We fit out one customer's assembly line, where small plastic housings are still screwed together by hand. We need an enclosed SCARA robot workcell that takes over the screwing, and expect to buy 40 a year.

1. Parts are 58 × 42 × 24 mm and 45 g. They come four to an open carton, 130 × 112 × 58 mm, which an operator sets down at the left, 900 to 1,100 mm above the floor.
2. Each part gets two screws of different lengths with the same head, at up to 1.0 N m. Target: 12 s a part.
3. Arm: four axes, 400 mm reach, 3 kg at the tool shaft.
4. Finished parts leave at the right, into a tote with its rim 600 mm above the floor.
5. The operator has to clear empty cartons at most every 15 minutes, and does so without meeting anything above 24 V.
6. Body at most 900 mm wide; 1,100 mm deep with all fittings; 2,050 mm high. Infeed and outfeed may stick out 300 mm each.
7. At most 300 kg, and two people must be able to move it into place.
8. Site supply: single-phase 230 V, at most 2 kW; air at 6 bar in 8 mm tube.
9. Guarding to ISO 13855 and ISO 13857, with the main switch placed to IEC 60204-1. The operator must see the work, and use a screen and keyboard with the guard shut.
10. Dry indoor hall, 10 to 35 °C.
11. Cost aim: €22,000 a cell, parts and labour.

The maker is a small machine builder with its own sheet-metal and machining shop. There is no money for hard moulds or dies, and there is one welder.

## Design

**What the brief really loads**

The part weighs almost nothing. The arm's own motion, people leaning on the guard, and hands near the openings size this cell. I take three cases: 300 kg with half of it on one foot, which is 1,470 N; a 300 N push at the top of the guard; and the arm at full reach and peak torque. For the first two, the corner pads over feet and castors and the single M8 screw under each guard post are still to be worked out.

**Where the arm stands**

Hanging the arm from the roof would free the table, but the guard would then carry its reactions. With 56 N m at 0.4 m, the frame sees about 140 N sideways. Four posts 1,010 mm high would give 0.2 mm even if they were solid 40 mm aluminium bars fixed at both ends. So the arm stands on the table at the front right, on a welded riser of 120 × 120 × 4 mm tube. Under 96 N m the 271 mm column tilts by about 0.03 mrad, or 0.01 mm at full reach, before its cable port and plates are counted. The 15 mm table under it gives more, and that is to be tested.

The riser also sets the height. With the arm's foot at 1,110 mm, the bit's tip works from 1,072 down to 922 mm, and the seated part's top is at 968 mm. On the bare table, 295 mm lower, the tip would end below the table's surface even with the lift fully up.

Below is a cabinet of welded 40 × 40 × 3 steel tube; above is a guard of 40 mm slotted aluminium profile. Welding the guard too would overload our one welder and need straightening. Building the cabinet from profile would cost more for no gain. The table between them is 15 mm aluminium plate, which holds every station's holes in one piece.

**Buying or building the arm**

A complete bought SCARA would take a large share of €22,000. I buy the precise parts (servos, strain-wave reducers with crossed-roller outputs, a ball screw spline) and make the structure. At 40 a year, with no money for dies, base, first link and forearm are A356 sand castings, milled at their seats. Milling them from solid would waste most of the block. The forearm's cover is PA12 printed from powder, as a mould would never pay.

The links are 225 and 175 mm, together the 400 mm reach.

- Shoulder: outstretched inertia is about 3 × 0.4² + 6.7 × 0.3² + 2.8 × 0.11² = 1.1 kg m², with estimated masses. The size 20 unit's 56 N m peak gives 50 rad/s², so 600°/s takes 0.2 s. The 400 W motor gives 1.27 × 50 = 63 N m before losses, so the reducer's 25 N m rating is the limit.
- Elbow: 0.64 × 50 = 32 N m before losses, against 16 N m rated for the size 17 unit.
- Lift: 0.32 N m through 36:24 teeth and a 16 mm lead gives 188 N before losses, rated 160 N. Payload and shaft weigh 33 N. I cap the peak at 240 N, because at 0.4 m that already puts 96 N m on the shoulder's bearing. When the arm lifts, its own weight adds about 20 N m, and whether the bearing takes that peak, 116 N m in all, is to be checked against its maker's moment rating and tested; if the rating is lower, the lift's peak must come down. A brake holds the screw's nut without power; whether the wrist, which has no brake, then keeps the shaft from turning its way down is to be tested. So that the head can't sink onto a hand, the wrist needs a brake too, and that need is missed. A brake like the lift's makes the motor 30 mm longer, just where the head's lines cross to their gland: another way for them has to be worked out, with the brake's own lead and release.
- Wrist: two belt stages, 60:18 and 48:16, make 10:1 and 2.9 N m rated. That holds the 1.0 N m screwing reaction.

Both shaft motors and the belt idler slide ±2 mm in one deck, which tensions the belts without tensioner rollers.

**One head, no tool changes**

Changing between gripper and driver would cost seconds on every part. The head therefore carries an electric driver, a camera and two vacuum cups on 60 mm air slides. A 14 mm cup holds about 9 N, and the part weighs 0.44 N. The bit floats 8 mm on a spring: 0.9 mm wire, 22 coils, about 2 N/mm, fitted 7 mm short of its free length, so 14 N at rest. The arm need not follow the screw exactly. Two bought presenters supply the two screw lengths, and a pneumatic clamp holds the part in a milled nest.

**Two holes in the guard**

A carton needs an opening of 134 × 65 mm. A tunnel in front of a slot that high would have to be 850 mm long, and even from 300 mm outside the wall I have only about 610 mm to the middle of the carton that the arm empties. So a light curtain watches the infeed. At 2,000 mm/s for 0.12 s, nothing that moves with the arm may come within 240 mm of its field. That places the picking carton well inside the cell. From full speed the arm would take 0.2 s to stop, so the controller's speed monitoring slows it there.

The outfeed is small enough for a tunnel. The chute has a roof over 220 mm of its length and leaves 56 × 29 mm, for which 200 mm is enough.

Sending the empties back out would break the curtain and stop the arm each time. The belt instead runs only forward and drops them through the table, down a sheet hopper, into a 47 litre bin. The bin has a walled bay behind the left door; the switchgear sits behind the locked right one.

**Skins, doors and panes**

Cabinet sheets and doors are laser-cut steel, folded where they need stiffness; this needs no special tools. The guard doors have such large cut-outs that I weld light tubes behind them. The front door carries a 17 inch screen, a touch panel, the stop button and a window, and a flap opens on a closed keyboard pocket. Side panes are 8 mm polycarbonate in the profile's slots. While powered, magnetic locks hold both guard doors and the bin's door until the arm has stopped and its drives are off.

**Leads**

The arm's power and signal cables run up the riser into the base. The head's drive cable, Ethernet and air tube, 9.9 mm across together, go down the shaft's 11 mm bore. The front door's five leads run in a conduit beside its hinges.

**Order of build and service**

Weld and coat the cabinet, fit controls, then the table with posts and stations. Build the arm's links on the bench, with the belts laid in before the deck comes down. Fit arm and head, then the remaining panes, roof and doors. The cabinet's side skins go on last, with screws, so wiring is done and later repaired through open sides. The arm's cover slides up along its conduits with every lead still plugged in.

**Check against the brief**

1. Carton and height: met; belt surface at 997 mm, with 7 mm over the carton in the opening.
2. Torque: met; the driver peaks at 1.2 N m. Cycle: to be tested. The planned moves add up to 7.7 s with one screw, and the second adds about 2.4 s.
3. Reach: met, 400 mm. The 3 kg is to be tested. The head is estimated at 2.3 kg, but I count on a 130 g valve block that I have not found on sale. Separate units would bring the head to about 2.7 kg.
4. Tote: met; the chute's lowest edge is at 680 mm.
5. Empties: to be tested; about 30 tumbled cartons, or 20 minutes at 10 s a part. The 24 V limit is met, since the bay's only wiring is for a sensor, the door's 24 V lock and earth.
6. Size: met; body about 802 mm wide, about 1,000 mm deep from stop button to mains lead, 1,832 mm high. Infeed sticks out 226 mm, chute 272 mm.
7. Mass: estimated at 240 kg, to be weighed. The four castors are rated 150 kg each: on an uneven floor two of them could see the whole limit, 150 kg each, and castors of 100 kg would carry it only while all four share it. Rolling, and by two people, is to be tested.
8. Supply: electrical limit met; 1,200 W for the controller and 240 W for the 24 V supply leave 560 W of the 2,000 W for losses. The 8 mm air inlet is met. The equipment is rated at the full 6 bar, so what is left behind the filter regulator is to be tested.
9. Chute: length met, 220 mm against 200. Folded sheet varies, and a roof flush with the rims would leave exactly the 30 mm allowed, so it sits 1 mm lower. The passage of 29 mm is to be tested with a gauge; whether screwed parts still pass is to be tested too. Main switch: height met; its axis is at 720 mm on levelled feet, and its grip reaches down to 701 mm against 600. Below the fan the grip would reach down to about 525 mm, so the switch sits above it; that place is to be tested with the assessor. Curtain distance and stopping time: to be tested; I estimate 246 mm at the nearest approach. The reach up through the bin's door is to be tested too. A switch alone would let a hand in while the arm still stops, so that door has a 24 V lock like the guard doors'. View and screen with the guard shut: met; the screen faces out, and the part's top at 968 mm lies 345 mm behind the window's lower edge at 1,071 mm, so a standing operator looks down on it. Keyboard: to be tested; its pocket has no way for a lead, so a compact cordless one has to be found.
10. Climate: met for the panes only if errors of cutting and frame stay within 0.2 mm, since the tallest, 954 mm, outgrows the aluminium by about 0.6 mm from 20 to 35 °C and has 0.8 mm of play; the controls' temperature in the cabinet at 35 °C is to be tested. The arm has no bellows, so the hall must stay dry.
11. Cost: not costed; bought parts and shop hours have to be added up against the €22,000 before release. The self-built arm, sand castings, folded sheet and bought profile serve it.

The shop limits are met if the conveyor's grooved profile can be had from stock: no hard moulds or dies, and welding kept to cabinet, riser, door frames and small sheet work.

One hazard stays open: hard stops keep the first link off pane and monitor, but only the controller's zone monitoring keeps forearm and head off the guard. Its zones must be set back by the arm's stopping distance, which has yet to be worked out.

Trade-offs I accept: The pane under the conveyor has just 0.8 mm of play below the rails. The guard doors, flap, chute, cabinet doors and side skins are too large for our tumbler, so their edges are broken by hand.

The model that follows does not have the wrist's brake yet. I can't release it for building until that is in.

design.py (build123d, millimetres) builds the pieces and their assembly, and ends with product, the parts list, where each made piece names the folder of its shop programs. Its other words: bodies: what moves as one, the first standing still; joins: how the copies of a body hold; joints: a tree, each at 0 in the pose drawn; stops: copies that meet at the end of a range; couples: gears, screws, belts and cables; springs: their two ends; cables: drawn only; order: each copy with the way it comes from, and how far; show: about six seconds of the product at work; yearly: how many are made in a year; spec: the ratings, loads, sizes and flows of such a product; drives: what moves each axis; tools: tool points with their payload; unit: two parts of one bought reducer or screw; tolerances: datums, sizes and fits that matter, by piece. Part 1 of 7:

FILE: design.py
"""Enclosed SCARA screw-fastening cell: a welded cabinet, a guard of slotted profile, and a 400 mm four-axis arm with its tooling."""
import math
from functools import cache

from build123d import *


# ---------------------------------------------------------------- cabinet
WIDTH = 800
DEPTH = 900
TUBE, TUBE_WALL, TUBE_R = 40, 3, 4
SKIN, BEND_R = 1.5, 1.5
RELIEF = SKIN + BEND_R + 1  # at the corners of a folded tray
EDGE_BREAK = 0.3  # on the cut edges that a hand meets, where a piece is too large to tumble
PAD, PAD_T, PAD_Z = 190, 10, 90
FOOT_IN, FOOT_D = 49, 80
CASTOR_IN, CASTOR_HOLES = 130, 60
CABINET_Z, CABINET_H = PAD_Z + PAD_T, 700
CABINET_TOP, CABINET_MID = CABINET_Z + CABINET_H, CABINET_Z + CABINET_H / 2
BAY_W, BAY_D, BAY_H = WIDTH - 2 * TUBE, DEPTH - 2 * TUBE, CABINET_H - 2 * TUBE
POST_X, POST_Y = (WIDTH - TUBE) / 2, (DEPTH - TUBE) / 2
LUG, LUG_T = 50, 10
PANEL_LUG, PANEL_LUG_T, SKIN_PLAY = 30, 5, 1  # the side skins are screwed on, and come off to reach the switchgear
FLOOR_T, FLOOR_Z = 2, 136
GAP, FLANGE = 2, 16
LOW_DOOR_W, LOW_DOOR_H, LOW_DOOR_X = BAY_W / 2 - 2 * GAP, BAY_H - 2 * GAP, BAY_W / 4
PIVOT_X, PIVOT_IN, PIVOT_SHOULDER, WASHER_T = 336, 9.5, 4, 1
RIVET_HOLE, RIVET_HEAD, RIVET_THREAD = 6, 1, (4.2, 8.7)  # an M4 blind rivet nut as set
LOW_PULL_X, LATCH_X, LATCH_Y = -42, 50, 20
LATCH_W, LATCH_SHOULDER_Y, LATCH_TIP_Y, LATCH_BUTTON_Y = 30, -52, -74, -40
LATCH_SCREWS = (-26, -56)
CENTRE_BAR_W, CENTRE_BAR_T, LATCH_PLAY = 30, 4, 0.8
LOW_CATCH_X, LOW_LOCK_X, CATCH_PITCH = -170, -92, 28
TABLE_T = 15
TABLE_Z = CABINET_TOP + TABLE_T

# ---------------------------------------------------------------- the bin's bay behind the left door, walled off from the switchgear
BIN_BAY, BIN_BAY_TOP = (-8, -60), CABINET_TOP - SKIN_PLAY  # the corner of its wall
BIN_AT, BIN, BIN_WALL, BIN_GRIP = (-167, -235), (290, 340, 490), 2, (100, 30)
HOPPER_LIP, HOPPER_SLOPE, HOPPER_L, HOPPER_W, HOPPER_SIDE = (-35, 638), 40, 214, 156, 12  # x and z of its lower end; the least height of its sides
LEVEL_SENSOR_AT, LEVEL_SENSOR_D = (-120, 660), 18
SWITCH_LEAD_AT, EARTH_LEAD_AT, BAY_WAY_D = (-404, 747), (-345, 155), 10

# ---------------------------------------------------------------- controls in the cabinet
BACKPLATE_W, BACKPLATE_H, BACKPLATE_T, BACKPLATE_FOOT, BACKPLATE_SCREW_X = 480, 654, 2, 80, 200
BACKPLATE_Y = BAY_D / 2 - RIVET_HEAD - BACKPLATE_T
DIN_LENGTH, DIN_Z, DIN_SCREW_X = 384, (650, 450), 186  # TS35 rail to EN 60715
TRUNK_W, TRUNK_H, TRUNK_WALL, TRUNK_SLOT, TRUNK_X, TRUNK_Z = 40, 60, 1.5, 8, 217, (750, 550, 350)
LONG_TRUNK, SHORT_TRUNK, TRUNK_SCREW_IN = 476, TRUNK_Z[0] - TRUNK_Z[1] - TRUNK_W, 45
WAY, TIERS, ENTRY = 14, (24, 38), 5  # the pitch of terminals and trunking slots; how high and how deep the wires enter a unit
RAIL_UNITS = {  # rail, x, width, height, depth
    "Breaker": (0, -161, 36, 84, 70), "Mains filter": (0, -112, 50, 90, 65), "Contactor": (0, -56, 45, 80, 85), "Safety relay": (0, 49, 23, 100, 110),
    "Circuit protector": (0, 77, 30, 90, 80), "Power supply": (0, 126, 63, 125, 113), "PLC": (1, -98, 150, 90, 75), "Belt controller": (1, 14, 45, 90, 75), "Terminal row": (1, 112, 100, 70, 65)}
SECOND_CONTACTOR_X = 0
VALVES_AT, VALVE_SCREW_X = (32, 240), 52
CONTROLLER_AT, CONTROLLER = (190, 60), (250, 380, 180)
CONTROLLER_SOCKETS = {"mains": 24, "24 V": 14, "stop": 18, "curtain": 12, "Ethernet": 16, "driver": 20, "arm power": 32, "arm signal": 22}  # no plug fits another's socket
PC_AT, PC, PC_SOCKETS = (-190, 160), (200, 240, 70), (22, 14, 16, 16, 16)
CASE_EAR, SOCKET_PITCH = 9, 30
FANS_AT, FAN, FAN_T, FAN_HOLES = ((-295, -220), (295, 180)), 120, 25, 105
ISOLATOR_AT, ISOLATOR_HOLES = (295, 270), 36  # IEC 60204-1 asks for its handle 600 or more above the floor
MAINS_AT, AIR_SET_AT, AIR_IN_AT, EARTH_AT = (295, -240), (-295, 100), (-295, 200), (295, -180)
DUMP_LEAD_AT = (-262, 165)
DOOR_EARTH_AT = {"left door": (-150, -250), "right door": (150, -250), "front door": (320, 400), "rear door": (330, 60)}
TABLE_EARTH_AT, STUD_FOOT, LUG_RING_T = (-280, 340), 0.8, 1

# ---------------------------------------------------------------- guard
GUARD_H, ROOF_T = 1010, 3
GUARD_TOP, GUARD_MID, GUARD_BAY = TABLE_Z + GUARD_H, TABLE_Z + GUARD_H / 2, GUARD_H - 2 * TUBE
SLOT, SLOT_LIP, SLOT_FLOOR, CORE = 8.2, 15.7, 7.7, 6.8  # 40 x 40 profile, slot 8; lip and floor from its axis
MULLION_Y, MID_RAIL_Z, MULLION_SEAT = -190, 990, 6
FRONT_BAY, REAR_BAY = BAY_D / 2 + MULLION_Y - TUBE / 2, BAY_D / 2 - MULLION_Y - TUBE / 2
PANE_T, PANE_PLAY, PANE_RIM, PANE_SKIM = 8, 0.8, 14, 0.3  # the rim is skimmed, so that thick sheet enters the slot too
PANE_IN = TUBE / 2 - SLOT_FLOOR - PANE_PLAY
PANE_H = GUARD_H - TUBE - 2 * SLOT_FLOOR - PANE_PLAY
LOW_PANE_H = MID_RAIL_Z - TABLE_Z - TUBE / 2 - 2 * SLOT_FLOOR - PANE_PLAY
HIGH_PANE_H = GUARD_TOP - MID_RAIL_Z - TUBE / 2 - 2 * SLOT_FLOOR - PANE_PLAY
OPENING_PLAY, OPENING_R, CARTON_WAY = 2, 5, (134, 65)  # the panes close up to conveyor and chute; a carton's way above the belt
DOOR_W, DOOR_H = BAY_W - 2 * GAP, GUARD_BAY - 2 * GAP
STILE, STILE_IN, DOOR_RAIL, FRAME_WALL, FRAME_R = (15, 30), 13, (10, 20), 1.5, 2.5  # the tubes welded behind each door; the stile stands so far from the post
STILE_X, STILE_BACK, STILE_L = STILE_IN + (STILE[0] - BAY_W) / 2, -SKIN - STILE[1], DOOR_H - 2 * (SKIN + BEND_R)
DOOR_RAIL_L = DOOR_W / 2 - SKIN - BEND_R - STILE_X - STILE[0] / 2
WINDOW_AT, WINDOW, WINDOW_R, WINDOW_T = (14, -84), (574, 330), 25, 5
WINDOW_STUD_X = (-270, -90, 90, 270)
REAR_WINDOW_AT, REAR_WINDOW, REAR_WINDOW_R, REAR_STUD_X, REAR_SIDE_STUD_Y = (0, -232), (590, 390), 15, (-308, -188, 188, 308), -103
STUD_OUT = 11
MONITOR_AT, MONITOR, MONITOR_FRAME, MONITOR_SCREEN = (-120, 265), (428, 284), (396, 250), (362, 203)
MONITOR_CUT, MONITOR_SCREWS = (396, 254), (412, 230)
PANEL_AT, PANEL, PANEL_SCREEN = (234, 249), (198, 152), (154, 90)
PANEL_CUT, PANEL_CLAMP_X = (192, 138), 60
BUTTON_Y, BUTTON_PITCH, BUTTON_HOLE = 136, 59, 22.3  # 22 mm controls to IEC 60947-5-1
STOP_TRAVEL, PUSH_TRAVEL, GLASS_LAP, GLASS_ROOM = 4, 2, 3, 1.5
PULL_AT, PULL, REAR_PULL_AT = (-313, -17), (53, 106), (-313, 170)
PULL_MOUTH, PULL_MOUTH_X, PULL_GRIP, PULL_GRIP_X = (24, 78), 3, (20, 96), -14
PULL_CUT, PULL_SCREW_Y = (34, 80), 46
HINGE_X, HINGE_Y, HINGE_W, HINGE_H, HINGE_T, HINGE_PITCH = 362, (-387, 373), 56, 52, 6, 30
HINGE_HOLE_X, KNUCKLE, KNUCKLE_PLAY = POST_X - HINGE_X, HINGE_H / 4, 0.1
CATCH_Y, GUARD_LOCK_Y, GUARD_LOCK_PITCH, POST_BASE_T, ARMATURE, ARMATURE_T = (-400, 400), -100, 84, 4, (20, 100), 5
DOOR_CONDUIT_AT, DOOR_CONDUIT_D, DOOR_CONDUIT_BORE, DOOR_FITTING_H = (330, 110, -26), 21, 16, 24  # the front door's leads leave it in a conduit
LEAD_BRACKET_T, LEAD_BRACKET_DEEP, DOOR_BOW, DOOR_BOW_Z, DOOR_BOW_ANGLE = 3, 46, (346, -339), 1358, 65  # the conduit's slack lies in a bow beside the hinges
FLAP_Y, FLAP_OPENING, FLAP_LOCK_Y = -352, (400, 148), 57
FLAP_W, FLAP_H = FLAP_OPENING[0] - 2 * GAP, FLAP_OPENING[1] - 2 * GAP
FLAP_PIVOT, FLAP_FLANGE, STAY_T, STAY_LIP = 12, 24, 2, 84
FLAP_BOX, FLAP_BOX_DEEP, FLAP_BOX_EAR, FLAP_BOX_STUDS = (444, 162), 36, 22, (466, 110)  # the closed keyboard pocket behind the flap
FLAP_PIVOT_Y = FLAP_PIVOT - FLAP_OPENING[1] / 2

# ---------------------------------------------------------------- arm
ARM_AT, ARM_Z = (184, -275), 1110
LINK_1, LINK_2 = 225, 175
SHOULDER_POSE, ELBOW_POSE, LIFT_POSE = 150, -60, 58  # the link's heading, the elbow's bend, and the lift below its top
ELBOW_SWING, STROKE, LEAD, REDUCTION = 141, 150, 16, 50
SHOULDER_LIMITS, SHOULDER_OVERRUN = (68, 190), 2  # the headings that the guard leaves to the first link; its stops lie so much further
OVERTRAVEL, BUMPER_T = 3, 3  # beyond each end of the stroke
RISER, RISER_WALL, RISER_R, RISER_PLATE_T, RISER_X = 120, 4, 8, 12, 32
RISER_FOOT, RISER_BOLTS, RISER_WAY = 200, 172, 80
RISER_DOWELS = [(0, -RISER_BOLTS / 2), (0, RISER_BOLTS / 2)]
RISER_SLOT_L = 9
RISER_H = ARM_Z - TABLE_Z - 2 * RISER_PLATE_T
RISER_PORT, RISER_PORT_DOWN, RISER_COVER, RISER_COVER_SCREW_X = (56, 40), 38, (84, 56), 35
BASE_FRONT, BASE_REAR, BASE_HALF, BASE_R, COLLAR_R, COLLAR_Z, BASE_H, FOOT_T = 58, 128, 70, 52, 57, 117, 155, 10
BASE_BOLTS = [(x, y) for x in (-42, 93) for y in (-60, 60)]  # 135 x 120 foot pattern, 9 mm holes
BASE_DOWELS, DOWEL_PRESSED, DOWEL_FREE = [(-28, -62), (-28, 62)], 5.98, 6.02  # 6 m6 dowels
WALL, LEDGE_Z, LEDGE_T, WELL_D, MOTOR_WAY, BASE_ROOF_T, BASE_REAR_T = 5, 113, 10, 100, 66, 9, 8
BASE_WINDOW, BASE_WINDOW_Z, BASE_PLATE, BASE_PLATE_SCREWS = (68, 112), 76, (96, 132), (82, 100)
SIGNAL_GLAND_Z, POWER_GLAND_Z, BATTERY_Z = 31, 60, 108
STOP_X, STOP_SLEEVE, FREE_STOP_X, DUCT_X = 66, (14, 20), 81, 106  # with a stop at FREE_STOP_X and no pin, the bare arm swings 132 each way
STOP_PIN, STOP_PIN_R, STOP_PIN_Z, STOP_PIN_PRESSED = (10, 40), 34, -34, 9.98
BRACKET_AT, BRACKET_T, BRACKET_W, BRACKET_SCREWS = (90, -88), 4, 50, [(76, -38), (104, -38)]
ADAPTER_T, SPIGOT, RING_CORD, RING_STEP, RING_ROOM = 15, 3, 1.5, 1.15, 4.2
REDUCERS = {  # cup type strain wave units with a crossed roller output, sizes 20 and 17
    20: dict(flange=93, thick=10, circle=82, screw=5, body=72, pilot=67, out=54, out_circle=32, out_screw=6, out_count=8, cup=51),
    17: dict(flange=79, thick=8, circle=71, screw=4, body=63, pilot=58, out=46, out_circle=27, out_screw=5, out_count=6, cup=43)}
REDUCER_L, WAVE_HUB, WAVE_SCREW_Z = 38, 24, 12
FRAMES = {
    60: dict(pilot=50, circle=70, screw=5, ear=7, shaft=14, reach=30, cap=24), 40: dict(pilot=30, circle=46, screw=4, ear=5, shaft=8, reach=25, cap=20)}
SHOULDER_MOTOR_L, ELBOW_MOTOR_L, SMALL_MOTOR_L, BRAKE_L = 74, 56, 58, 30
LINK_TOP, LINK_H, LINK_BOSS = 205, 45, 3
LINK_ROWS = [(-LINK_H, 54, 48), (-13, 53, 47), (-8, 52, 46.8), (-4, 49.5, 46.4), (-1.2, 46, 45.8), (0, 42, 45)]  # height, radius at the shoulder and at the elbow
SHOULDER_SEAT = LEDGE_Z + ADAPTER_T + REDUCER_L - LINK_TOP
ELBOW_SEAT, HUB_T, CAP_D, CAP_T, CAP_SCREW_X, CAP_WELL = -8, 14, 76, 2, 32, 52
LINK_ROOF, LINK_POCKETS, ELBOW_WELL = 7, [(60, 95), (100, 135), (140, 177)], 76
ELBOW_STOP_R, ELBOW_STOP_ANGLE = 62, 23
LINK_PLUGS = [(3, 54, -41), (219, 47, -7)]  # two small screws in the link's flank
SKIRT_Z, SKIRT_R, BELLY_Z, CREASE_Z, RIM_Z = 2, 47, 25, 70, 86
FOREARM_ROWS = [(BELLY_Z, 64, 50), (CREASE_Z, 69.6, 51.6), (RIM_Z, 70, 52)]  # height, radius at the elbow and at the nose
FACET_X, FACET_SCREW_Y, FACET_SCREW_Z, FACET_SEAT = (-60.5, -65), 10, 48, -62
ELBOW_FACE = ELBOW_SEAT + REDUCER_L
ELBOW_MOTOR_Z, ELBOW_BOSS_R, TAB_X, TAB_W, TAB_T, TAB_SEAT = ELBOW_FACE + ADAPTER_T, 44, -55, 34, 9, (16, 50)
TAB_PAD_HALF = TAB_SEAT[1] / 2 + WALL  # the cast pad leaves a full wall at each end of the tab's seat
NUT_SEAT, NUT_D, NUT_FLANGE, NUT_FLANGE_T, NUT_CIRCLE, NUT_PILOT = 35, 48, 64, 6, 56, 20  # rotary nuts of a 1616 ball screw spline
SPLINE_NUT, SCREW_NUT = (13, 49), (80, 120)
TOWER_D, TOWER_H, TOWER_ROOF, TOWER_CIRCLE, TOWER_TURN, TOWER_CUT, TOWER_SEAT = 84, 63, 8, 74, 5, 10, 43
TOWER_SCREWS, COVER_SCREWS = (-95, -35, 35, 95), (-65, 65)  # degrees
SHAFT_D, SHAFT_BORE, SHAFT_L, SHAFT_NOSE, SHAFT_FLAT_Z, STOP_D, STOP_T = 16, 11, 325, 30, 15, 30, 10
SHAFT_END = SPLINE_NUT[0] - OVERTRAVEL - LIFT_POSE - BUMPER_T - STOP_T - SHAFT_NOSE
LIFT_ENDS = (LIFT_POSE - STROKE - OVERTRAVEL, LIFT_POSE + OVERTRAVEL)
TOOTH, BELT_W, PULLEY_W, PULLEY_HUB, PULLEY_HUB_D = 3, 9, 12, 7, 14  # round-tooth 3 mm belts
LIFT_TEETH, WRIST_TEETH_1, WRIST_TEETH_2 = (36, 24, 106), (48, 16, 64), (60, 18, 93)  # driven pulley, driver, belt
LIFT_HEADING, IDLER_HEADING, WRIST_HEADING = 167, 199, 180
LOW_BELT_Z, HIGH_BELT_Z = SPLINE_NUT[1] + PULLEY_W / 2, SCREW_NUT[0] - PULLEY_W / 2
PULLEY_CIRCLES = {"spline": (29, 6), "screw": (25, 4)}
DECK_T, DECK_SLIDE, CLAMP_T = 6, 4, 5
DECK_POSTS = [(42, -56), (128, -47), (128, 47), (42, 56)]
DECK_Z = RIM_Z + DECK_T
IDLER_BODY, IDLER_SPAN, IDLER_SHAFT_L, IDLER_FLAT, IDLER_FLOAT = 26, (-4, 26), 76, 26, 0.2
BOARD_AT, BOARD, BOARD_T, BOARD_LIFT, BOARD_HOLES = (108, 19), (40, 40), 1.6, 8, [(-15.5, 15.5), (15.5, -15.5)]
COVER_T, COVER_TOP, COVER_SEAT, COVER_BOSS, CHIMNEY_D, CHIMNEY_Z = 3, 213, 128, 9, 44, 186
COVER_ROWS = [(RIM_Z, 70, 175, 52), (110, 69.5, 175, 50.5), (135, 68.5, 158, 49), (162, 67, 122, 51), (188, 65, 96, 53), (204, 62, 86, 52), (COVER_TOP, 56, 82, 47)]  # height, rear radius, nose centre and radius
COVER_WINDOW, COVER_WINDOW_X = (148, 60), 30
HARNESS_POST_L, HARNESS_POSTS, HARNESS_T = 160, [(0, -37), (0, 37)], 4  # the harness ends on a plate of its own under the cover's window
HARNESS_Z = ELBOW_MOTOR_Z + HARNESS_POST_L + HARNESS_T
HARNESS_DUCT, HARNESS_CONDUIT, HARNESS_GLAND, HARNESS_BUTTON = (-22, 0), (26, 0), (68, -14), (92, 4)
DUCT_BORE, CONDUIT_BORE, DUCT_CIRCLE, DUCT_WAYS = 20, 24, 13, 4  # the fittings are open, so that plugs pass; the leads in the duct

# ---------------------------------------------------------------- head; heights from the shaft's end
HUB_D, HUB_H, HUB_FLANGE, HUB_FLANGE_T, HUB_CIRCLE, HUB_PILOT = 34, 26, 52, 6, 43, 20
HUB_WAY = 13  # it takes a bush, over which the head's lines bend
HUB_STEP, HUB_GAP, HUB_CAP_T, HUB_CLAMP_X, HUB_CLAMP_Z = 6, 1, 14, 12.5, 16.5  # the hub is split, and its cap squeezes the shaft
HEAD_W, BRIDGE_D, BRIDGE_T, HEAD_PLATE_T, HEAD_PLATE_H = 134, 50, 10, 8, 160
BRIDGE_Z = -HUB_FLANGE_T - BRIDGE_T
HEAD_FACE = BRIDGE_D / 2 - HEAD_PLATE_T
BRIDGE_SCREW_X, TUBE_HOLE_X = (-56, -24, 24, 56), 36
SLIDE_X, SLIDE_W, SLIDE_TOP, SLIDE_L, SLIDE_DEEP, SLIDE_TABLE_T, SLIDE_STROKE = 60, 26, -40, 90, 24, 8, 60
SLIDE_SCREW_Z, SLIDE_PORT_Z, FINGER_SCREW_Z = (-18, -70), (-38, -80), (-74, -88)
FINGER_T, FINGER_TOP, FINGER_KNEE, FINGER_END, CUP_IN, CUP_H = 10, -66, -110, -135, 13, 16
DRIVER_AT, DRIVER_W, DRIVER_Z, BIT_L, DRIVER_SCREW_Z = (-33, -55), 35, (-184, 26), 26, (-75, -115)
DRIVER_DOWEL_Z, PIN_PRESSED, PIN_FREE, PIN_SEAT = (-85, -105), 3.98, 4.02, 8  # 4 m6 dowels
DRIVER_PIN, DIAMOND_LAND = (4, 12), 1  # the driver's second pin is relieved, and takes up 0.06 each way in the distance of its holes
DIAMOND_SHANK, DIAMOND_HEAD, DIAMOND_COLLAR, DIAMOND_RECESS = 5, 6, (6, 1.5), (6.5, 1.6)  # its collar is shut in between block and driver
BIT_FLATS, BIT_FLOAT, BIT_TOP, CHUCK_D, CHUCK_L, BIT_SCREW_Z = 6.35, 8, 18, 13, 8, -4  # a 1/4 inch bit to ISO 1173; heights from the driver's lower end
BIT_SPRING = dict(wire=0.9, outer=6.2, active_coils=22, free_length=47, fitted_length=40)  # 14 N at rest and 31 N pushed in
VALVE_X, VALVE_TOP, VALVE_SCREW_Z, VALVE_PORT_Z, CAMERA_X, CAMERA_SCREW_Z = 5, -42, (-49, -96), -48, 29, (-96, -126)
HEAD_WAY, HEAD_WAY_AT = (26, 20), (1, -32)  # the head's lines pass the plate here, to their plugs behind it
DRIVE_SOCKET, AIR_PORT, CAMERA_SOCKET = (-6, -73), (12, -73), (CAMERA_X, -111)  # M12 to IEC 61076-2-113, M5, and M8 to IEC 61076-2-114
SOCKET_OUT, PLUG_GRIP, PLUG_BACK, PLUG_REACH, ELBOW_REACH, SOCKET_HOLES = 16, 7, 10, 25, 15, (14, 11, 11)
DRIVE_CABLE_D, ETHERNET_D, AIR_TUBE_D = 5.5, 4, 4  # together 9.9 across, in the shaft's bore of 11
BARB_TURN, TUBE_LOOP = 10, (90, -31, -151)  # each cup's barb points outward and so far forward, into the loop that gives its tube the slide's stroke

# ---------------------------------------------------------------- conveyor, stations and chute
BELT_Y, BELT_Z, TAIL_X, DRIVE_X = -307, 970, -582, -60
BELT_MID = (TAIL_X + DRIVE_X) / 2
ROLLER_D, ROLLER_L, BELT_T, CONVEYOR_W = 50, 126, 2, 120
RAIL_L, RAIL_H, RAIL_T, RAIL_SPAN, GROOVE = 470, 56, 12, 130, (9, 4)
PLATE_SPAN = RAIL_SPAN + 2 * RAIL_T
END_PLATE, END_PLATE_T, END_SCREWS, TENSION_SLOT = (-40, 62), 8, [(x, z) for x in (33, 55) for z in (-11, 11)], (-26, 24)
BED_T, BED_L, BED_SCREW_X, GUIDE_SCREW_X = 2, 460, (-184, -107, 107, 184), (-190, 0, 190)
GUIDE_L, GUIDE_T = 606, 10
STAND_X, STAND_T, STAND_W, STAND_ARM, STAND_SCREW, STAND_BOLT_Y = (0, 150), 4, 204, 36, 22, 93
STAND_H = BELT_Z - RAIL_H / 2 - TABLE_Z
GEAR_MOTOR_L, SENSOR_X, SENSOR_PITCH = 100, -270, 20
ROLLER_FLOAT = 0.5  # at each end of both rollers
TAIL_HOLES, TAIL_STEP = {4: [(4, 15)], 3: [(-32, 8), (-21, -10), (-1, -19)]}, (17, 3)
CURTAIN_X, CURTAIN, CURTAIN_SCREW_X = -394, (16, 16, 75), (-14, -24)
DROP_AT, DROP = (10, BELT_Y), (190, 144)  # empty cartons fall off the belt's end, through the table and into the hopper
KEEP_OUT = 2000 * (0.02 + 0.1)  # all round the curtain's field. ISO 13855: a hand's 2000 mm/s, over the response of curtain and controller and the arm's stop
KEEP_OUT_X = CURTAIN_X + KEEP_OUT  # where that zone ends over the belt
CARTON, CARTON_X, CARD_T = (130, 112, 58), (-476, KEEP_OUT_X + 64), 2
CARTON_PITCH, DIVIDER_H = (64, 55), 16
PILLAR_D, PILLAR_H, PILLAR_PILOT, PILOT_SEAT = 30, 121, (13.94, 3), (14, 3.5)
STATION_Z = TABLE_Z + PILLAR_H
SHELF_AT, SHELF, SHELF_PILLAR_Y = (0, 154), (270, 180, 12), 50
PRESENTER, PRESENTER_X, PRESENTER_Y, PRESENTER_SCREW_Y, PRESENTER_PICK = (108, 150, 86), 69, 8, 55, (10, -97, 24)
SENSOR_POST, SENSOR_POST_Y, SENSOR_POST_SCREW_X = (28, 12, 96), -80, 8
NEST_AT, NEST, NEST_PILLAR_AT, POCKET_X, POCKET, POCKET_R = (75, -105), (174, 90, 25), (60, 32), -14, (60, 44, 17), 5.5
WORKPIECE, WORK_HOLE_X, WORK_HOLE_DEEP = (58, 42, 24), 22, 6
LEAD_IN, LEAD_IN_ANGLE = 2.5, 30  # round the pocket's rim
CYLINDER_W, CYLINDER_L, CYLINDER_HOLES, CYLINDER_PORT_Z, ROD_OUT = 27.5, 45, 16, (6, 39), 4.5  # a compact cylinder of bore 12
CLAMP_STROKE, CLAMP_OUT, CLAMP_PAD = 10, 8, (10, 5)  # it meets the work 2 short of its stroke's end
CHUTE_AT, CHUTE_SLOPE, CHUTE_L, CHUTE_W, CHUTE_H, CHUTE_T = (300, -126, 1040), 42, 500, 60, 34, 2
TUNNEL, TUNNEL_DOWN = (100, 320), 1  # roofed along the slope, so far below the rims: ISO 13857 asks for 200 behind a slot of 30 x 65
CHEEK_T, CHEEK_H, CHEEK_STEP, CHEEK_KNEE, CHEEK_TIP, CHEEK_LEG = 6, 60, 400, 385, 455, 45
CHUTE_SCREWS, CHUTE_ROD = [(40, -15), (250, -15)], (388, -46)  # along and across the slope
CHUTE_FOOT_L, CHUTE_FOOT_T, CHUTE_FOOT_SCREW_X, CHUTE_FOOT_BOLTS = 86, 20, 33, (30, 30)
DOOR_WAY, TABLE_WAYS, TABLE_WAY_D = (290, -393), [(-130, -38), (0, 270), (35, -185)], 30

PITCH = {3: 0.5, 4: 0.7, 5: 0.8, 6: 1, 8: 1.25, 16: 2, 20: 1.5, 25: 1.5, 32: 1.5}
CLINCH = {4: (5.4, 7.9, 2), 6: (8.7, 11, 4)}  # a clinch nut's hole, body and height
FLUSH_NUT = 7.4  # the hole for an M4 clinch nut that stands out on neither side
BEARINGS = {"698": (8, 11.5, 19, 6), "6001": (12, 17.1, 28, 8), "6802": (15, 17.9, 24, 5)}  # bore, inner ring, outside, width
PRESS, FINE_PRESS, SLIP, SQUEEZE = 0.01, 0.008, 0.01, 0.4  # a bearing's turning ring on its seat; the same on 8 mm (m5); its standing ring (H7); a rubber bush in its hole
BOND = 0.03  # the gap for retaining compound
CLEAR = {3: 3.4, 4: 4.5, 5: 5.5, 6: 6.6, 8: 9}
UP, DOWN, RIGHT, LEFT, BACK, FORE = (0, 0, 1), (0, 0, -1), (1, 0, 0), (-1, 0, 0), (0, 1, 0), (0, -1, 0)
CUT = Mode.SUBTRACT
BOTH = (-1, 1)


# ================================================================ features
def polar(radius, angle, centre=(0, 0)):
    return centre[0] + radius * math.cos(math.radians(angle)), centre[1] + radius * math.sin(math.radians(angle))


def circle_of(diameter, count, start=0, centre=(0, 0)):
    return [polar(diameter / 2, start + 360 * k / count, centre) for k in range(count)]


def corners(width, height, centre=(0, 0)):
    return [(centre[0] + i * width / 2, centre[1] + j * height / 2) for i in BOTH for j in BOTH]


def level(points, z):
    return [(x, y, z) for x, y in points]


def facing(points, way):
    return [Plane(p, z_dir=way).location for p in points]


def block(x0, x1, y0, y1, z0, z1, mode=Mode.ADD):
    with Locations(((x0 + x1) / 2, (y0 + y1) / 2, (z0 + z1) / 2)):
        Box(abs(x1 - x0), abs(y1 - y0), abs(z1 - z0), mode=mode)


def disc(diameter, z0, z1, at=((0, 0),), mode=Mode.ADD):
    with Locations(*level(at, (z0 + z1) / 2)):
        Cylinder(diameter / 2, abs(z1 - z0), mode=mode)


def peg(points, way, diameter, length):
    with Locations(*facing(points, way)):
        Cylinder(diameter / 2, length, align=(Align.CENTER, Align.CENTER, Align.MIN))


def slab(size, radius, z0, z1, at=(0, 0), mode=Mode.ADD):
    """A rectangle with round corners, from z0 to z1."""
    with BuildSketch(Plane.XY.offset(z0), mode=Mode.PRIVATE) as outline:
        with Locations(at):
            RectangleRounded(size[0], size[1], radius) if radius else Rectangle(size[0], size[1])
    extrude(outline.sketch, amount=z1 - z0, mode=mode)


def prism(plane, points, length, radius=0, mode=Mode.ADD):
    with BuildSketch(plane, mode=Mode.PRIVATE) as outline:
        Polygon(*points, align=None)
        if radius:
            fillet(outline.vertices(), radius)
    extrude(outline.sketch, amount=length, dir=plane.z_dir, mode=mode)


def turned(*profile, mode=Mode.ADD):
    """Revolves a profile of (diameter, z) about the z axis."""
    with BuildSketch(Plane.XZ, mode=Mode.PRIVATE) as section:
        Polygon(*[(d / 2, z) for d, z in profile], align=None)
    revolve(section.sketch, Axis.Z, mode=mode)


def hexagon(flats, z0, z1, mode=Mode.ADD):
    with BuildSketch(Plane.XY.offset(z0), mode=Mode.PRIVATE) as outline:
        RegularPolygon(flats / 2, 6, major_radius=False)
    extrude(outline.sketch, amount=z1 - z0, mode=mode)


@cache
def cutter(*profile):
    with BuildPart(mode=Mode.PRIVATE) as tool:
        turned((0, 0), *profile, (0, profile[-1][1]))
    return tool.part


def bored(points, way, *profile):
    """Holes of a profile of (diameter, z); each point is a mouth, and way points out of it."""
    tool = cutter(*profile)
    with Locations(*facing(points, way)):
        add(tool, mode=CUT)


def drilled(points, way, diameter, depth):
    bored(points, way, (diameter, 0), (diameter, -depth))


def reamed(points, way, diameter, depth):
    """A blind hole, with the drill's point below it."""
    bored(points, way, (diameter, 0), (diameter, -depth), (0.01, -depth - 0.3 * diameter))


def tapped(points, way, size, depth):
    """A blind thread, with the tap drill running on three pitches below it."""
    core, deep = round(size - PITCH[size] + 0.01, 1), depth + 3 * PITCH[size]
    bored(points, way, (size, 0), (size, -depth), (core, -depth), (core, -deep), (0.01, -deep - 0.18 * core))


def sunk(points, way, size, depth):
    """A clearance hole, countersunk for ISO 10642."""
    head = 2.24 * size
    bored(points, way, (head, 0), (CLEAR[size], (CLEAR[size] - head) / 2), (CLEAR[size], -depth))


def counterbored(points, way, size, depth, seat):
    head = {3: 6.5, 4: 8, 5: 10, 6: 11, 8: 14}[size]
    bored(points, way, (head, 0), (head, -seat), (CLEAR[size], -seat), (CLEAR[size], -depth))


def folded(plane, path, thickness, radius, half):
    """Sheet along a path of square corners, which is its middle line; it reaches half to each side of the plane."""
    points = [Vector(p) for p in path]
    lefts = [Vector(UP).cross(b - a).normalized() * (thickness / 2) for a, b in zip(points, points[1:])]
    shifts = [lefts[0], *[a + b for a, b in zip(lefts, lefts[1:])], lefts[-1]]
    with BuildSketch(plane, mode=Mode.PRIVATE) as section:
        Polygon(*[p + s for p, s in zip(points, shifts)], *[p - s for p, s in zip(points, shifts)][::-1], align=None)
        for corner, a, b in zip(points[1:], lefts, lefts[1:]):
            inward = (a + b) * math.copysign(1, a.cross(b).Z)
            fillet(section.vertices().sort_by_distance(corner + inward)[0], radius)
            fillet(section.vertices().sort_by_distance(corner - inward)[0], radius + thickness)
    extrude(section.sketch, amount=half, both=True)


def tray(width, height, flange, top=True):
    """A door leaf: its face on z = 0, its flanges folded toward -z, its corners relieved."""
    x, y, z = (width - SKIN) / 2, (height - SKIN) / 2, -SKIN / 2
    folded(Plane.XZ.offset(0 if top else -RELIEF / 2), [(-x, -flange), (-x, z), (x, z), (x, -flange)], SKIN, BEND_R, height / 2 - (RELIEF if top else RELIEF / 2))
    folded(Plane.YZ, [(-y, -flange), (-y, z), *([(y, z), (y, -flange)] if top else [(0, z)])], SKIN, BEND_R, width / 2 - RELIEF)


def break_edges(sheet, thickness, *openings):
    """Breaks the cut edges of a folded piece's outline, and of its openings of these sizes, on both sides."""
    flats = [f for f in sheet.faces().filter_by(GeomType.PLANE) if f.area > thickness * f.outer_wire().length]
    bends = sheet.faces().filter_by(GeomType.CYLINDER).edges()
    rims = [e for f in flats for e in f.outer_wire().edges() if e not in bends and e.length > thickness]
    mouths = [w for f in flats for w in f.inner_wires() if tuple(map(round, w.bounding_box().size))[:2] in openings]
    chamfer(rims + [e for w in mouths for e in w.edges()], EDGE_BREAK)


def hull(z, rear, reach, nose):
    """The outline round a circle at the origin and a smaller one at x = reach."""
    lean = math.degrees(math.acos((rear - nose) / reach))
    a, b, c, d = polar(rear, lean), polar(nose, lean, (reach, 0)), polar(nose, -lean, (reach, 0)), polar(rear, -lean)
    with BuildSketch(Plane.XY.offset(z), mode=Mode.PRIVATE) as outline:
        with BuildLine():
            Line(d, c)
            ThreePointArc(c, (reach + nose, 0), b)
            Line(b, a)
            ThreePointArc(a, (-rear, 0), d)
        make_face()
    return outline.sketch


# ================================================================ cabinet
LUG_SCREWS = corners(BAY_W - LUG, BAY_D - LUG)
POSTS = corners(2 * POST_X, 2 * POST_Y)
SKIN_SCREWS = [(i * (BAY_D - PANEL_LUG) / 2, j * (BAY_H - PANEL_LUG) / 2) for j in BOTH for i in (-1, 0, 1)]
RISER_AT = (ARM_AT[0] + RISER_X, ARM_AT[1])
STAND_BOLTS = [(BELT_MID + x + 2 * STAND_SCREW, BELT_Y + s * STAND_BOLT_Y) for x in STAND_X for s in BOTH]
PILLARS = [(SHELF_AT[0], SHELF_AT[1] + s * SHELF_PILLAR_Y) for s in BOTH] + [(NEST_AT[0] + s * NEST_PILLAR_AT[0], NEST_AT[1] + s * NEST_PILLAR_AT[1]) for s in BOTH]
CHUTE_FOOT_AT = (CHUTE_AT[0] + CHEEK_LEG - CHUTE_FOOT_L / 2, CHUTE_AT[1])
CHUTE_BOLTS = corners(*CHUTE_FOOT_BOLTS, CHUTE_FOOT_AT)
BACKPLATE_BOLTS = [(s * BACKPLATE_SCREW_X, BACKPLATE_Y - BACKPLATE_FOOT + 11) for s in BOTH]
LONG_TRUNKS = [(0, z - FLOOR_Z) for z in TRUNK_Z]
SHORT_TRUNKS = [(s * TRUNK_X, z - FLOOR_Z) for s in BOTH for z in DIN_Z]
TRUNK_SCREWS = [(s * (LONG_TRUNK / 2 - TRUNK_SCREW_IN), y) for _, y in LONG_TRUNKS for s in BOTH] + [(x, y + s * (SHORT_TRUNK / 2 - TRUNK_SCREW_IN)) for x, y in SHORT_TRUNKS for s in BOTH]


def case_screws(size, centre=(0, 0)):
    return corners(size[0] + 2 * CASE_EAR, size[1] - 60, centre)


FLOOR_NUTS = case_screws(CONTROLLER, CONTROLLER_AT) + case_screws(PC, PC_AT) + BACKPLATE_BOLTS
BACKPLATE_NUTS = [(s * DIN_SCREW_X, z - FLOOR_Z) for s in BOTH for z in DIN_Z] + [(VALVES_AT[0] + s * VALVE_SCREW_X, VALVES_AT[1] - FLOOR_Z) for s in BOTH] + TRUNK_SCREWS


def square_tube(side, wall, radius, length):
    slab((side, side), radius, -length / 2, length / 2)
    slab((side - 2 * wall, side - 2 * wall), radius - wall, -length / 2, length / 2, mode=CUT)


def make_leg():
    with BuildPart() as leg:
        square_tube(TUBE, TUBE_WALL, TUBE_R, CABINET_H)
    return leg.part


def make_cross_rail():
    """Its +y face looks into the door opening, its +x face into the cabinet."""
    with BuildPart() as rail:
        square_tube(TUBE, TUBE_WALL, TUBE_R, BAY_W)
        drilled([(PIVOT_IN - TUBE / 2, TUBE / 2, s * PIVOT_X) for s in BOTH], BACK, RIVET_HOLE, TUBE_WALL)  # for the door pivots
        drilled([(0, TUBE / 2, s * pitch / 2 - x) for x, pitch in ((LOW_CATCH_X, CATCH_PITCH), (LOW_LOCK_X, GUARD_LOCK_PITCH)) for s in BOTH], BACK, RIVET_HOLE, TUBE_WALL)  # for the catch and the lock
        drilled([(TUBE / 2, 0, s * BACKPLATE_SCREW_X) for s in BOTH], RIGHT, RIVET_HOLE, TUBE_WALL)  # for the backplate
    return rail.part


def make_side_rail():
    with BuildPart() as rail:
        square_tube(TUBE, TUBE_WALL, TUBE_R, BAY_D)
        drilled([(0, TUBE / 2, 0)], BACK, 5.5, TUBE_WALL)  # vent for welding
    return rail.part


def make_corner_pad():
    with BuildPart() as pad:
        slab((PAD, PAD), TUBE_R, 0, PAD_T, (PAD / 2, PAD / 2))
        drilled([(FOOT_IN, FOOT_IN, PAD_T)], UP, 16, PAD_T)
        drilled(level(corners(CASTOR_HOLES, CASTOR_HOLES, (CASTOR_IN, CASTOR_IN)), PAD_T), UP, 6, PAD_T)
    return pad.part


def make_table_lug():
    with BuildPart() as lug:
        slab((LUG, LUG), 6, -LUG_T, 0)
        drilled([(0, 0, 0)], UP, 8, LUG_T)
    return lug.part


def make_panel_lug():
    with BuildPart() as lug:
        slab((PANEL_LUG, PANEL_LUG), 3, -PANEL_LUG_T, 0)
        drilled([(0, 0, 0)], UP, 5, PANEL_LUG_T)
    return lug.part


def make_side_skin(deburred=True):
    with BuildPart() as skin:
        slab((BAY_D - 2 * SKIN_PLAY, BAY_H - 2 * SKIN_PLAY), 2, -SKIN, 0)
        if deburred:
            chamfer(skin.faces().filter_by(Axis.Z).edges(), EDGE_BREAK)
        drilled(level(SKIN_SCREWS, 0), UP, CLEAR[6], SKIN)
    return skin.part


def make_back_skin():
    with BuildPart() as skin:
        with BuildSketch():
            Rectangle(BAY_W, BAY_H)
            for centre in FANS_AT:
                with Locations(centre):
                    Circle(FAN / 2 - 3, mode=CUT)
                    with GridLocations(FAN_HOLES, FAN_HOLES, 2, 2):
                        Circle(CLEAR[4] / 2, mode=CUT)
            with Locations(ISOLATOR_AT):
                Circle(6.25, mode=CUT)
                with GridLocations(ISOLATOR_HOLES, ISOLATOR_HOLES, 2, 2):
                    Circle(CLEAR[4] / 2, mode=CUT)
            with Locations(MAINS_AT, AIR_IN_AT, DUMP_LEAD_AT):
                Circle(8.25, mode=CUT)
            with Locations(AIR_SET_AT), GridLocations(28, 0, 2, 1):
                Circle(CLEAR[4] / 2, mode=CUT)
            with Locations(EARTH_AT):
                Circle(2, mode=CUT)
        extrude(amount=-SKIN)
    return skin.part


def make_cabinet_floor():
    with BuildPart() as floor:
        slab((BAY_W, BAY_D), 0, -FLOOR_T, 0)
        drilled(level(FLOOR_NUTS, 0), UP, CLINCH[4][0], FLOOR_T)
    return floor.part


def make_centre_bar():
    with BuildPart() as bar:
        slab((CENTRE_BAR_W, BAY_H), 0, -CENTRE_BAR_T, 0)
    return bar.part


def make_bin_wall():
    """From the centre bar back, and across to the side skin; it stands on z = 0."""
    (x, y), high, slope = BIN_BAY, BIN_BAY_TOP - FLOOR_Z, math.radians(HOPPER_SLOPE)
    front, left = FLANGE + CENTRE_BAR_T - DEPTH / 2, TUBE_R + SKIN + SKIN_PLAY - WIDTH / 2
    under_hopper = HOPPER_LIP[1] - FLOOR_Z + (x - SKIN / 2 - HOPPER_LIP[0]) * math.tan(slope)
    with BuildPart() as wall:
        folded(Plane.XY.offset(high / 2), [(x, front), (x, y), (left, y)], SKIN, BEND_R, high / 2)
        for z0, z1 in ((0, CABINET_Z + TUBE - FLOOR_Z), (CABINET_TOP - TUBE - FLOOR_Z, high)):  # notches for the rails
            block(x - SKIN, x + SKIN, front, -BAY_D / 2, z0, z1, CUT)
            block(left, -BAY_W / 2, y - SKIN, y + SKIN, z0, z1, CUT)
        block(x - SKIN, x + SKIN, BELT_Y - HOPPER_W / 2, BELT_Y + HOPPER_W / 2, under_hopper, high, CUT)
        drilled([(x + SKIN / 2, SWITCH_LEAD_AT[0], SWITCH_LEAD_AT[1] - FLOOR_Z)], RIGHT, BAY_WAY_D, SKIN)
        for (across, z), d in ((EARTH_LEAD_AT, BAY_WAY_D), (LEVEL_SENSOR_AT, LEVEL_SENSOR_D + 0.5)):
            drilled([(across, y + SKIN / 2, z - FLOOR_Z)], BACK, d, SKIN)
    return wall.part


def make_carton_hopper():
    """It shuts the table's drop hole off from the switchgear, and leads into the bin; x runs up its slope."""
    slope, rise, y, z, side = math.radians(HOPPER_SLOPE), BIN_BAY_TOP - HOPPER_LIP[1], (HOPPER_W - SKIN) / 2, SKIN / 2, HOPPER_L - RELIEF
    side_end, flange = ((rise - x * math.sin(slope)) / math.cos(slope) for x in (side, HOPPER_L))
    peak = polar(rise - HOPPER_SIDE * math.cos(slope), 90 - HOPPER_SLOPE, (0, HOPPER_SIDE))
    with BuildPart() as hopper:
        folded(Plane.YZ.offset(side / 2), [(-y, rise), (-y, z), (y, z), (y, rise)], SKIN, BEND_R, side / 2)
        prism(Plane.XZ.offset(-HOPPER_W), [(0, HOPPER_SIDE), peak, (side, side_end), (side, rise), (0, rise)], 2 * HOPPER_W, mode=CUT)
        folded(Plane.XZ, [(0, z), (HOPPER_L - z, z), (HOPPER_L - z, flange)], SKIN, BEND_R, HOPPER_W / 2 - RELIEF)
    return hopper.part


def pull_opening(at):
    slab(PULL_CUT, 4, -SKIN, 0, at, CUT)
    drilled([(at[0], at[1] + s * PULL_SCREW_Y, 0) for s in BOTH], UP, CLEAR[3], SKIN)


def cabinet_leaf(side):
    tray(LOW_DOOR_W, LOW_DOOR_H, FLANGE)
    for s in BOTH:
        drilled([(side * (PIVOT_X - LOW_DOOR_X), s * LOW_DOOR_H / 2, -PIVOT_IN)], (0, s, 0), 6.3, SKIN)


def make_left_door(deburred=True):
    with BuildPart() as door:
        cabinet_leaf(-1)
        pull_opening((LOW_PULL_X + LOW_DOOR_X, 0))
        if deburred:
            break_edges(door, SKIN)
    return door.part


def make_right_door(deburred=True):
    with BuildPart() as door:
        cabinet_leaf(1)
        drilled([(LATCH_X - LOW_DOOR_X, LATCH_Y, 0)], UP, 20.5, SKIN)
        drilled([(LATCH_X - LOW_DOOR_X, LATCH_Y + y, 0) for y in LATCH_SCREWS], UP, CLEAR[4], SKIN)
        if deburred:
            break_edges(door, SKIN)
    return door.part

def make_backplate():
    """Its face on z = 0, y up from the cabinet's floor."""
    t = BACKPLATE_T
    with BuildPart() as plate:
        folded(Plane.YZ, [(BACKPLATE_H, -t / 2), (t / 2, -t / 2), (t / 2, BACKPLATE_FOOT)], t, t, BACKPLATE_W / 2)
        drilled([(s * BACKPLATE_SCREW_X, CABINET_TOP - TUBE / 2 - FLOOR_Z, 0) for s in BOTH], UP, CLEAR[4], t)
        drilled([(x, t, BACKPLATE_Y - y) for x, y in BACKPLATE_BOLTS], BACK, CLEAR[4], t)
        drilled(level(BACKPLATE_NUTS, 0), UP, CLINCH[4][0], t)
    return plate.part


def make_table():
    with BuildPart() as table:
        slab((WIDTH, DEPTH), 3, -TABLE_T, 0)
        sunk(level(LUG_SCREWS, 0), UP, 8, TABLE_T)
        sunk(level(POSTS + PILLARS, -TABLE_T), DOWN, 8, TABLE_T)
        drilled(level(corners(RISER_BOLTS, RISER_BOLTS, RISER_AT), 0), UP, 8, TABLE_T)
        drilled(level(STAND_BOLTS + CHUTE_BOLTS, 0), UP, 6, TABLE_T)
        tapped([(*TABLE_EARTH_AT, -TABLE_T)], DOWN, 4, 9)
        drilled([(*RISER_AT, 0)], UP, RISER_WAY, TABLE_T)
        drilled(level(TABLE_WAYS, 0), UP, TABLE_WAY_D, TABLE_T)
        drilled([(*DOOR_WAY, 0)], UP, 20, TABLE_T)  # M20 x 1.5, for the fitting of the door's conduit
        drilled([(RISER_AT[0] + x, RISER_AT[1] + y, 0) for x, y in RISER_DOWELS], UP, DOWEL_PRESSED, TABLE_T)
        slab(DROP, 12, -TABLE_T, 0, DROP_AT, CUT)
    return table.part


# ================================================================ guard
@cache
def profile_section():
    half = [(TUBE / 2 + 1, SLOT / 2), (SLOT_LIP, SLOT / 2), (SLOT_LIP, 10), (13, 10), (SLOT_FLOOR, 4.7)]
    with BuildSketch(mode=Mode.PRIVATE) as section:
        RectangleRounded(TUBE, TUBE, 3)
        with PolarLocations(0, 4):
            Polygon(*half, *[(x, -y) for x, y in half[::-1]], align=None, mode=CUT)
        with GridLocations(30, 30, 2, 2):
            RectangleRounded(6, 6, 1, mode=CUT)
        Circle(CORE / 2, mode=CUT)
    return section.sketch


def profile(length, thread=18):
    """A length of 40 x 40 profile about its middle, its core tapped M8 at both ends."""
    extrude(profile_section(), amount=length / 2, both=True)
    for s in BOTH:
        drilled([(0, 0, s * length / 2)], (0, 0, s), 8, thread)


def make_guard_post():
    with BuildPart() as post:
        profile(GUARD_H, 15)
        ends = [s * (GUARD_H - TUBE) / 2 for s in BOTH]
        drilled([(SLOT_FLOOR, 0, z) for z in ends], RIGHT, 6.5, 2 * SLOT_FLOOR)  # key holes for the rails' screws
        drilled([(0, SLOT_FLOOR, z) for z in ends + [MID_RAIL_Z - GUARD_MID]], BACK, 6.5, 2 * SLOT_FLOOR)
    return post.part


def make_guard_cross_rail():
    with BuildPart() as rail:
        profile(BAY_W)
    return rail.part


def make_guard_side_rail():
    with BuildPart() as rail:
        profile(BAY_D)
        counterbored([(0, TUBE / 2, MULLION_Y)], BACK, 8, TUBE, TUBE / 2 - MULLION_SEAT)
    return rail.part


def make_mullion():
    with BuildPart() as mullion:
        profile(GUARD_BAY)
        drilled([(0, SLOT_FLOOR, MID_RAIL_Z - GUARD_MID)], BACK, 6.5, 2 * SLOT_FLOOR)
    return mullion.part


def make_mid_rail():
    with BuildPart() as rail:
        profile(REAR_BAY)
    return rail.part


STRIP_HALF = [(20.8, 5.2), (20, 5.2), (20, 4.05), (15.65, 4.05), (15.65, 4.45), (14.2, 3.9), (14.2, 3.1), (19.8, 3.1)]
STRIP_OUTLINE = STRIP_HALF + [(x, -y) for x, y in STRIP_HALF[::-1]]
HINGE_POST_RUNS = [(-GUARD_H / 2, HINGE_Y[0] - HINGE_H / 2), (HINGE_Y[0] + HINGE_H / 2, HINGE_Y[1] - HINGE_H / 2), (HINGE_Y[1] + HINGE_H / 2, GUARD_H / 2)]


def slot_strip(length):
    """The cover of a profile's +x slot; its barbs catch under the lips."""
    with BuildPart() as strip:
        prism(Plane.XY.offset(-length / 2), STRIP_OUTLINE, length)
    return strip.part


def make_post_strip():
    return slot_strip(GUARD_H)


def make_cross_strip():
    return slot_strip(BAY_W)


def make_side_strip():
    return slot_strip(BAY_D)


def make_low_strip():
    return slot_strip(HINGE_POST_RUNS[0][1] - HINGE_POST_RUNS[0][0])


def make_middle_strip():
    return slot_strip(HINGE_POST_RUNS[1][1] - HINGE_POST_RUNS[1][0])


def make_high_strip():
    return slot_strip(HINGE_POST_RUNS[2][1] - HINGE_POST_RUNS[2][0])


def pane(bay, height, openings=()):
    """A side pane, standing on y = 0; each opening is a size and a middle."""
    with BuildPart() as glass:
        slab((bay + 2 * PANE_IN, height), 2, -PANE_T / 2, PANE_T / 2 - PANE_SKIM, (0, height / 2))
        slab((bay + 2 * (PANE_IN - PANE_RIM), height - 2 * PANE_RIM), 2, 0, PANE_T / 2, (0, height / 2))
        for size, middle in openings:
            slab(size, OPENING_R, -PANE_T, PANE_T, middle, CUT)
    return glass.part


FRONT_PANE_Y, REAR_PANE_Y = (FRONT_BAY - BAY_D) / 2, (BAY_D - REAR_BAY) / 2
PANE_Z = TABLE_Z + TUBE / 2 + SLOT_FLOOR
CONVEYOR_WAY = PLATE_SPAN + 2 * END_PLATE_T + 2 * OPENING_PLAY


def opening(y, width, z0, z1):
    return (width, z1 - z0), (y, (z0 + z1) / 2 - PANE_Z)


def chute_height(x, across):
    """The height at x of the line that runs so far under the chute's rim."""
    slope = math.radians(CHUTE_SLOPE)
    return CHUTE_AT[2] - (x - CHUTE_AT[0]) * math.tan(slope) - across / math.cos(slope)


CHUTE_WAY_Y, CHUTE_WAY_TOP, CHEEK_WAY = CHUTE_AT[1] - REAR_PANE_Y, round(chute_height(POST_X - PANE_T / 2, 0)) + 3, CHEEK_T + 6
BELT_OPENINGS = [opening(BELT_Y - FRONT_PANE_Y, width, TABLE_Z, top)
                 for width, top in ((CONVEYOR_WAY, BELT_Z + RAIL_H / 2 + GUIDE_T + OPENING_PLAY), (CARTON_WAY[0], BELT_Z + ROLLER_D / 2 + BELT_T + CARTON_WAY[1]))]
CHUTE_OPENINGS = [opening(CHUTE_WAY_Y, CHUTE_W + CHEEK_T + CHEEK_WAY, round(chute_height(POST_X + PANE_T / 2, CHUTE_H)) - OPENING_PLAY, CHUTE_WAY_TOP),
                  *[opening(CHUTE_WAY_Y + s * (CHUTE_W + CHEEK_T) / 2, CHEEK_WAY, round(chute_height(POST_X + PANE_T / 2, CHEEK_H)) - 3, CHUTE_WAY_TOP) for s in BOTH]]


def make_infeed_pane():
    return pane(FRONT_BAY, PANE_H, BELT_OPENINGS)


def make_sill_pane():
    """It shuts the infeed pane's opening under the conveyor, whose rails keep it in its slot."""
    return pane(CONVEYOR_WAY - 2 * PANE_IN - 2 * PANE_PLAY, BELT_Z - RAIL_H / 2 - PANE_Z - PANE_PLAY)


def make_front_pane():
    return pane(FRONT_BAY, PANE_H)


def make_outfeed_pane():
    return pane(REAR_BAY, PANE_H, CHUTE_OPENINGS)


def make_low_pane():
    return pane(REAR_BAY, LOW_PANE_H)


def make_high_pane():
    return pane(REAR_BAY, HIGH_PANE_H)


def make_roof():
    with BuildPart() as roof:
        slab((WIDTH, DEPTH), 3, 0, ROOF_T)
        drilled(level(POSTS, ROOF_T), UP, CLEAR[8], ROOF_T)
    return roof.part


DOOR_NUTS = [(HINGE_X - HINGE_HOLE_X, y + s * HINGE_PITCH / 2) for y in HINGE_Y for s in BOTH]
BUTTONS = [(PANEL_AT[0] + s * BUTTON_PITCH, BUTTON_Y) for s in (-1, 0, 1)]
ARMATURE_SCREWS = [(0, s * GUARD_LOCK_PITCH / 2) for s in BOTH]
REAR_SIDE_STUDS = [(s * REAR_STUD_X[-1], REAR_SIDE_STUD_Y) for s in BOTH]


def studs(size, xs):
    return [(x, s * (size[1] / 2 + STUD_OUT)) for x in xs for s in BOTH]


FRONT_PANE_HOLES, REAR_PANE_HOLES = studs(WINDOW, WINDOW_STUD_X), studs(REAR_WINDOW, REAR_STUD_X) + REAR_SIDE_STUDS
FRONT_STUDS, REAR_STUDS = ([(at[0] + x, at[1] + y) for x, y in holes] for at, holes in ((WINDOW_AT, FRONT_PANE_HOLES), (REAR_WINDOW_AT, REAR_PANE_HOLES)))
BOX_STUDS = corners(*FLAP_BOX_STUDS, (0, FLAP_Y))


def guard_leaf(window, radius, window_at, stud_holes, pull_at):
    tray(DOOR_W, DOOR_H, FLANGE)
    slab(window, radius, -SKIN, 0, window_at, CUT)
    pull_opening(pull_at)
    drilled(level(DOOR_NUTS, 0), UP, CLINCH[6][0], SKIN)
    drilled(level(stud_holes, 0), UP, 4, SKIN)  # for M4 clinch studs


def make_front_door(deburred=True):
    with BuildPart() as door:
        guard_leaf(WINDOW, WINDOW_R, WINDOW_AT, FRONT_STUDS + BOX_STUDS, PULL_AT)
        slab(MONITOR_CUT, 3, -SKIN, 0, MONITOR_AT, CUT)
        drilled(level(corners(*MONITOR_SCREWS, MONITOR_AT), 0), UP, CLEAR[4], SKIN)
        slab(PANEL_CUT, 2, -SKIN, 0, PANEL_AT, CUT)
        drilled(level(BUTTONS, 0), UP, BUTTON_HOLE, SKIN)
        slab(FLAP_OPENING, 1, -SKIN, 0, (0, FLAP_Y), CUT)
        if deburred:
            break_edges(door, SKIN, WINDOW, FLAP_OPENING)
    return door.part


def make_rear_door(deburred=True):
    with BuildPart() as door:
        guard_leaf(REAR_WINDOW, REAR_WINDOW_R, REAR_WINDOW_AT, REAR_STUDS, REAR_PULL_AT)
        if deburred:
            break_edges(door, SKIN, REAR_WINDOW)
    return door.part


def frame_tube(size, length):
    slab(size, FRAME_R, -length / 2, length / 2)
    slab(grown(size, -FRAME_WALL), FRAME_R - FRAME_WALL, -length / 2, length / 2, mode=CUT)


def make_door_stile():
    """Welded behind a guard door's free edge; its +y face lies on both catches, and carries the lock's armature."""
    with BuildPart() as stile:
        frame_tube(STILE, STILE_L)
        drilled([(0, STILE[1] / 2, GUARD_LOCK_Y + y) for _, y in ARMATURE_SCREWS], BACK, RIVET_HOLE, FRAME_WALL)
    return stile.part


def make_armature_rest():
    """Welded across the back of the bin's door; its +y face carries the lock's armature."""
    with BuildPart() as rest:
        frame_tube(STILE, ARMATURE[1])
        drilled([(0, STILE[1] / 2, y) for _, y in ARMATURE_SCREWS], BACK, RIVET_HOLE, FRAME_WALL)
    return rest.part


def make_door_rail():
    """Welded into a guard door's top, bottom and hinge flange."""
    with BuildPart() as rail:
        frame_tube(DOOR_RAIL, DOOR_RAIL_L)
    return rail.part


def make_lead_bracket():
    """Welded on edge to the front door and its hinge rail; about the conduit's axis, with the door toward +y."""
    half, skin = DOOR_W / 2 - SKIN - DOOR_RAIL[0] - DOOR_CONDUIT_AT[0], -DOOR_CONDUIT_AT[2] - SKIN
    with BuildPart() as bracket:
        slab((2 * half, LEAD_BRACKET_DEEP), 2, -LEAD_BRACKET_T, 0, (0, skin - LEAD_BRACKET_DEEP / 2))
        drilled([(0, 0, 0)], UP, 20.5, LEAD_BRACKET_T)
    return bracket.part


def window_pane(size, holes, margin):
    with BuildPart() as window:
        slab((size[0] + 2 * margin, size[1] + 2 * STUD_OUT + 20), 6, -WINDOW_T, 0)
        drilled(level(holes, 0), UP, 6.5, WINDOW_T)
    return window.part


def make_front_window():
    return window_pane(WINDOW, FRONT_PANE_HOLES, 12)


def make_rear_window():
    return window_pane(REAR_WINDOW, REAR_PANE_HOLES, 25)


def make_flap(deburred=True):
    with BuildPart() as flap:
        tray(FLAP_W, FLAP_H, FLAP_FLANGE, top=False)
        drilled([(0, FLAP_LOCK_Y, 0)], UP, 19.2, SKIN)
        for s in BOTH:
            drilled([(s * FLAP_W / 2, FLAP_PIVOT_Y, -FLAP_PIVOT)], (s, 0, 0), 6.3, SKIN)
        if deburred:
            break_edges(flap, SKIN)
    return flap.part
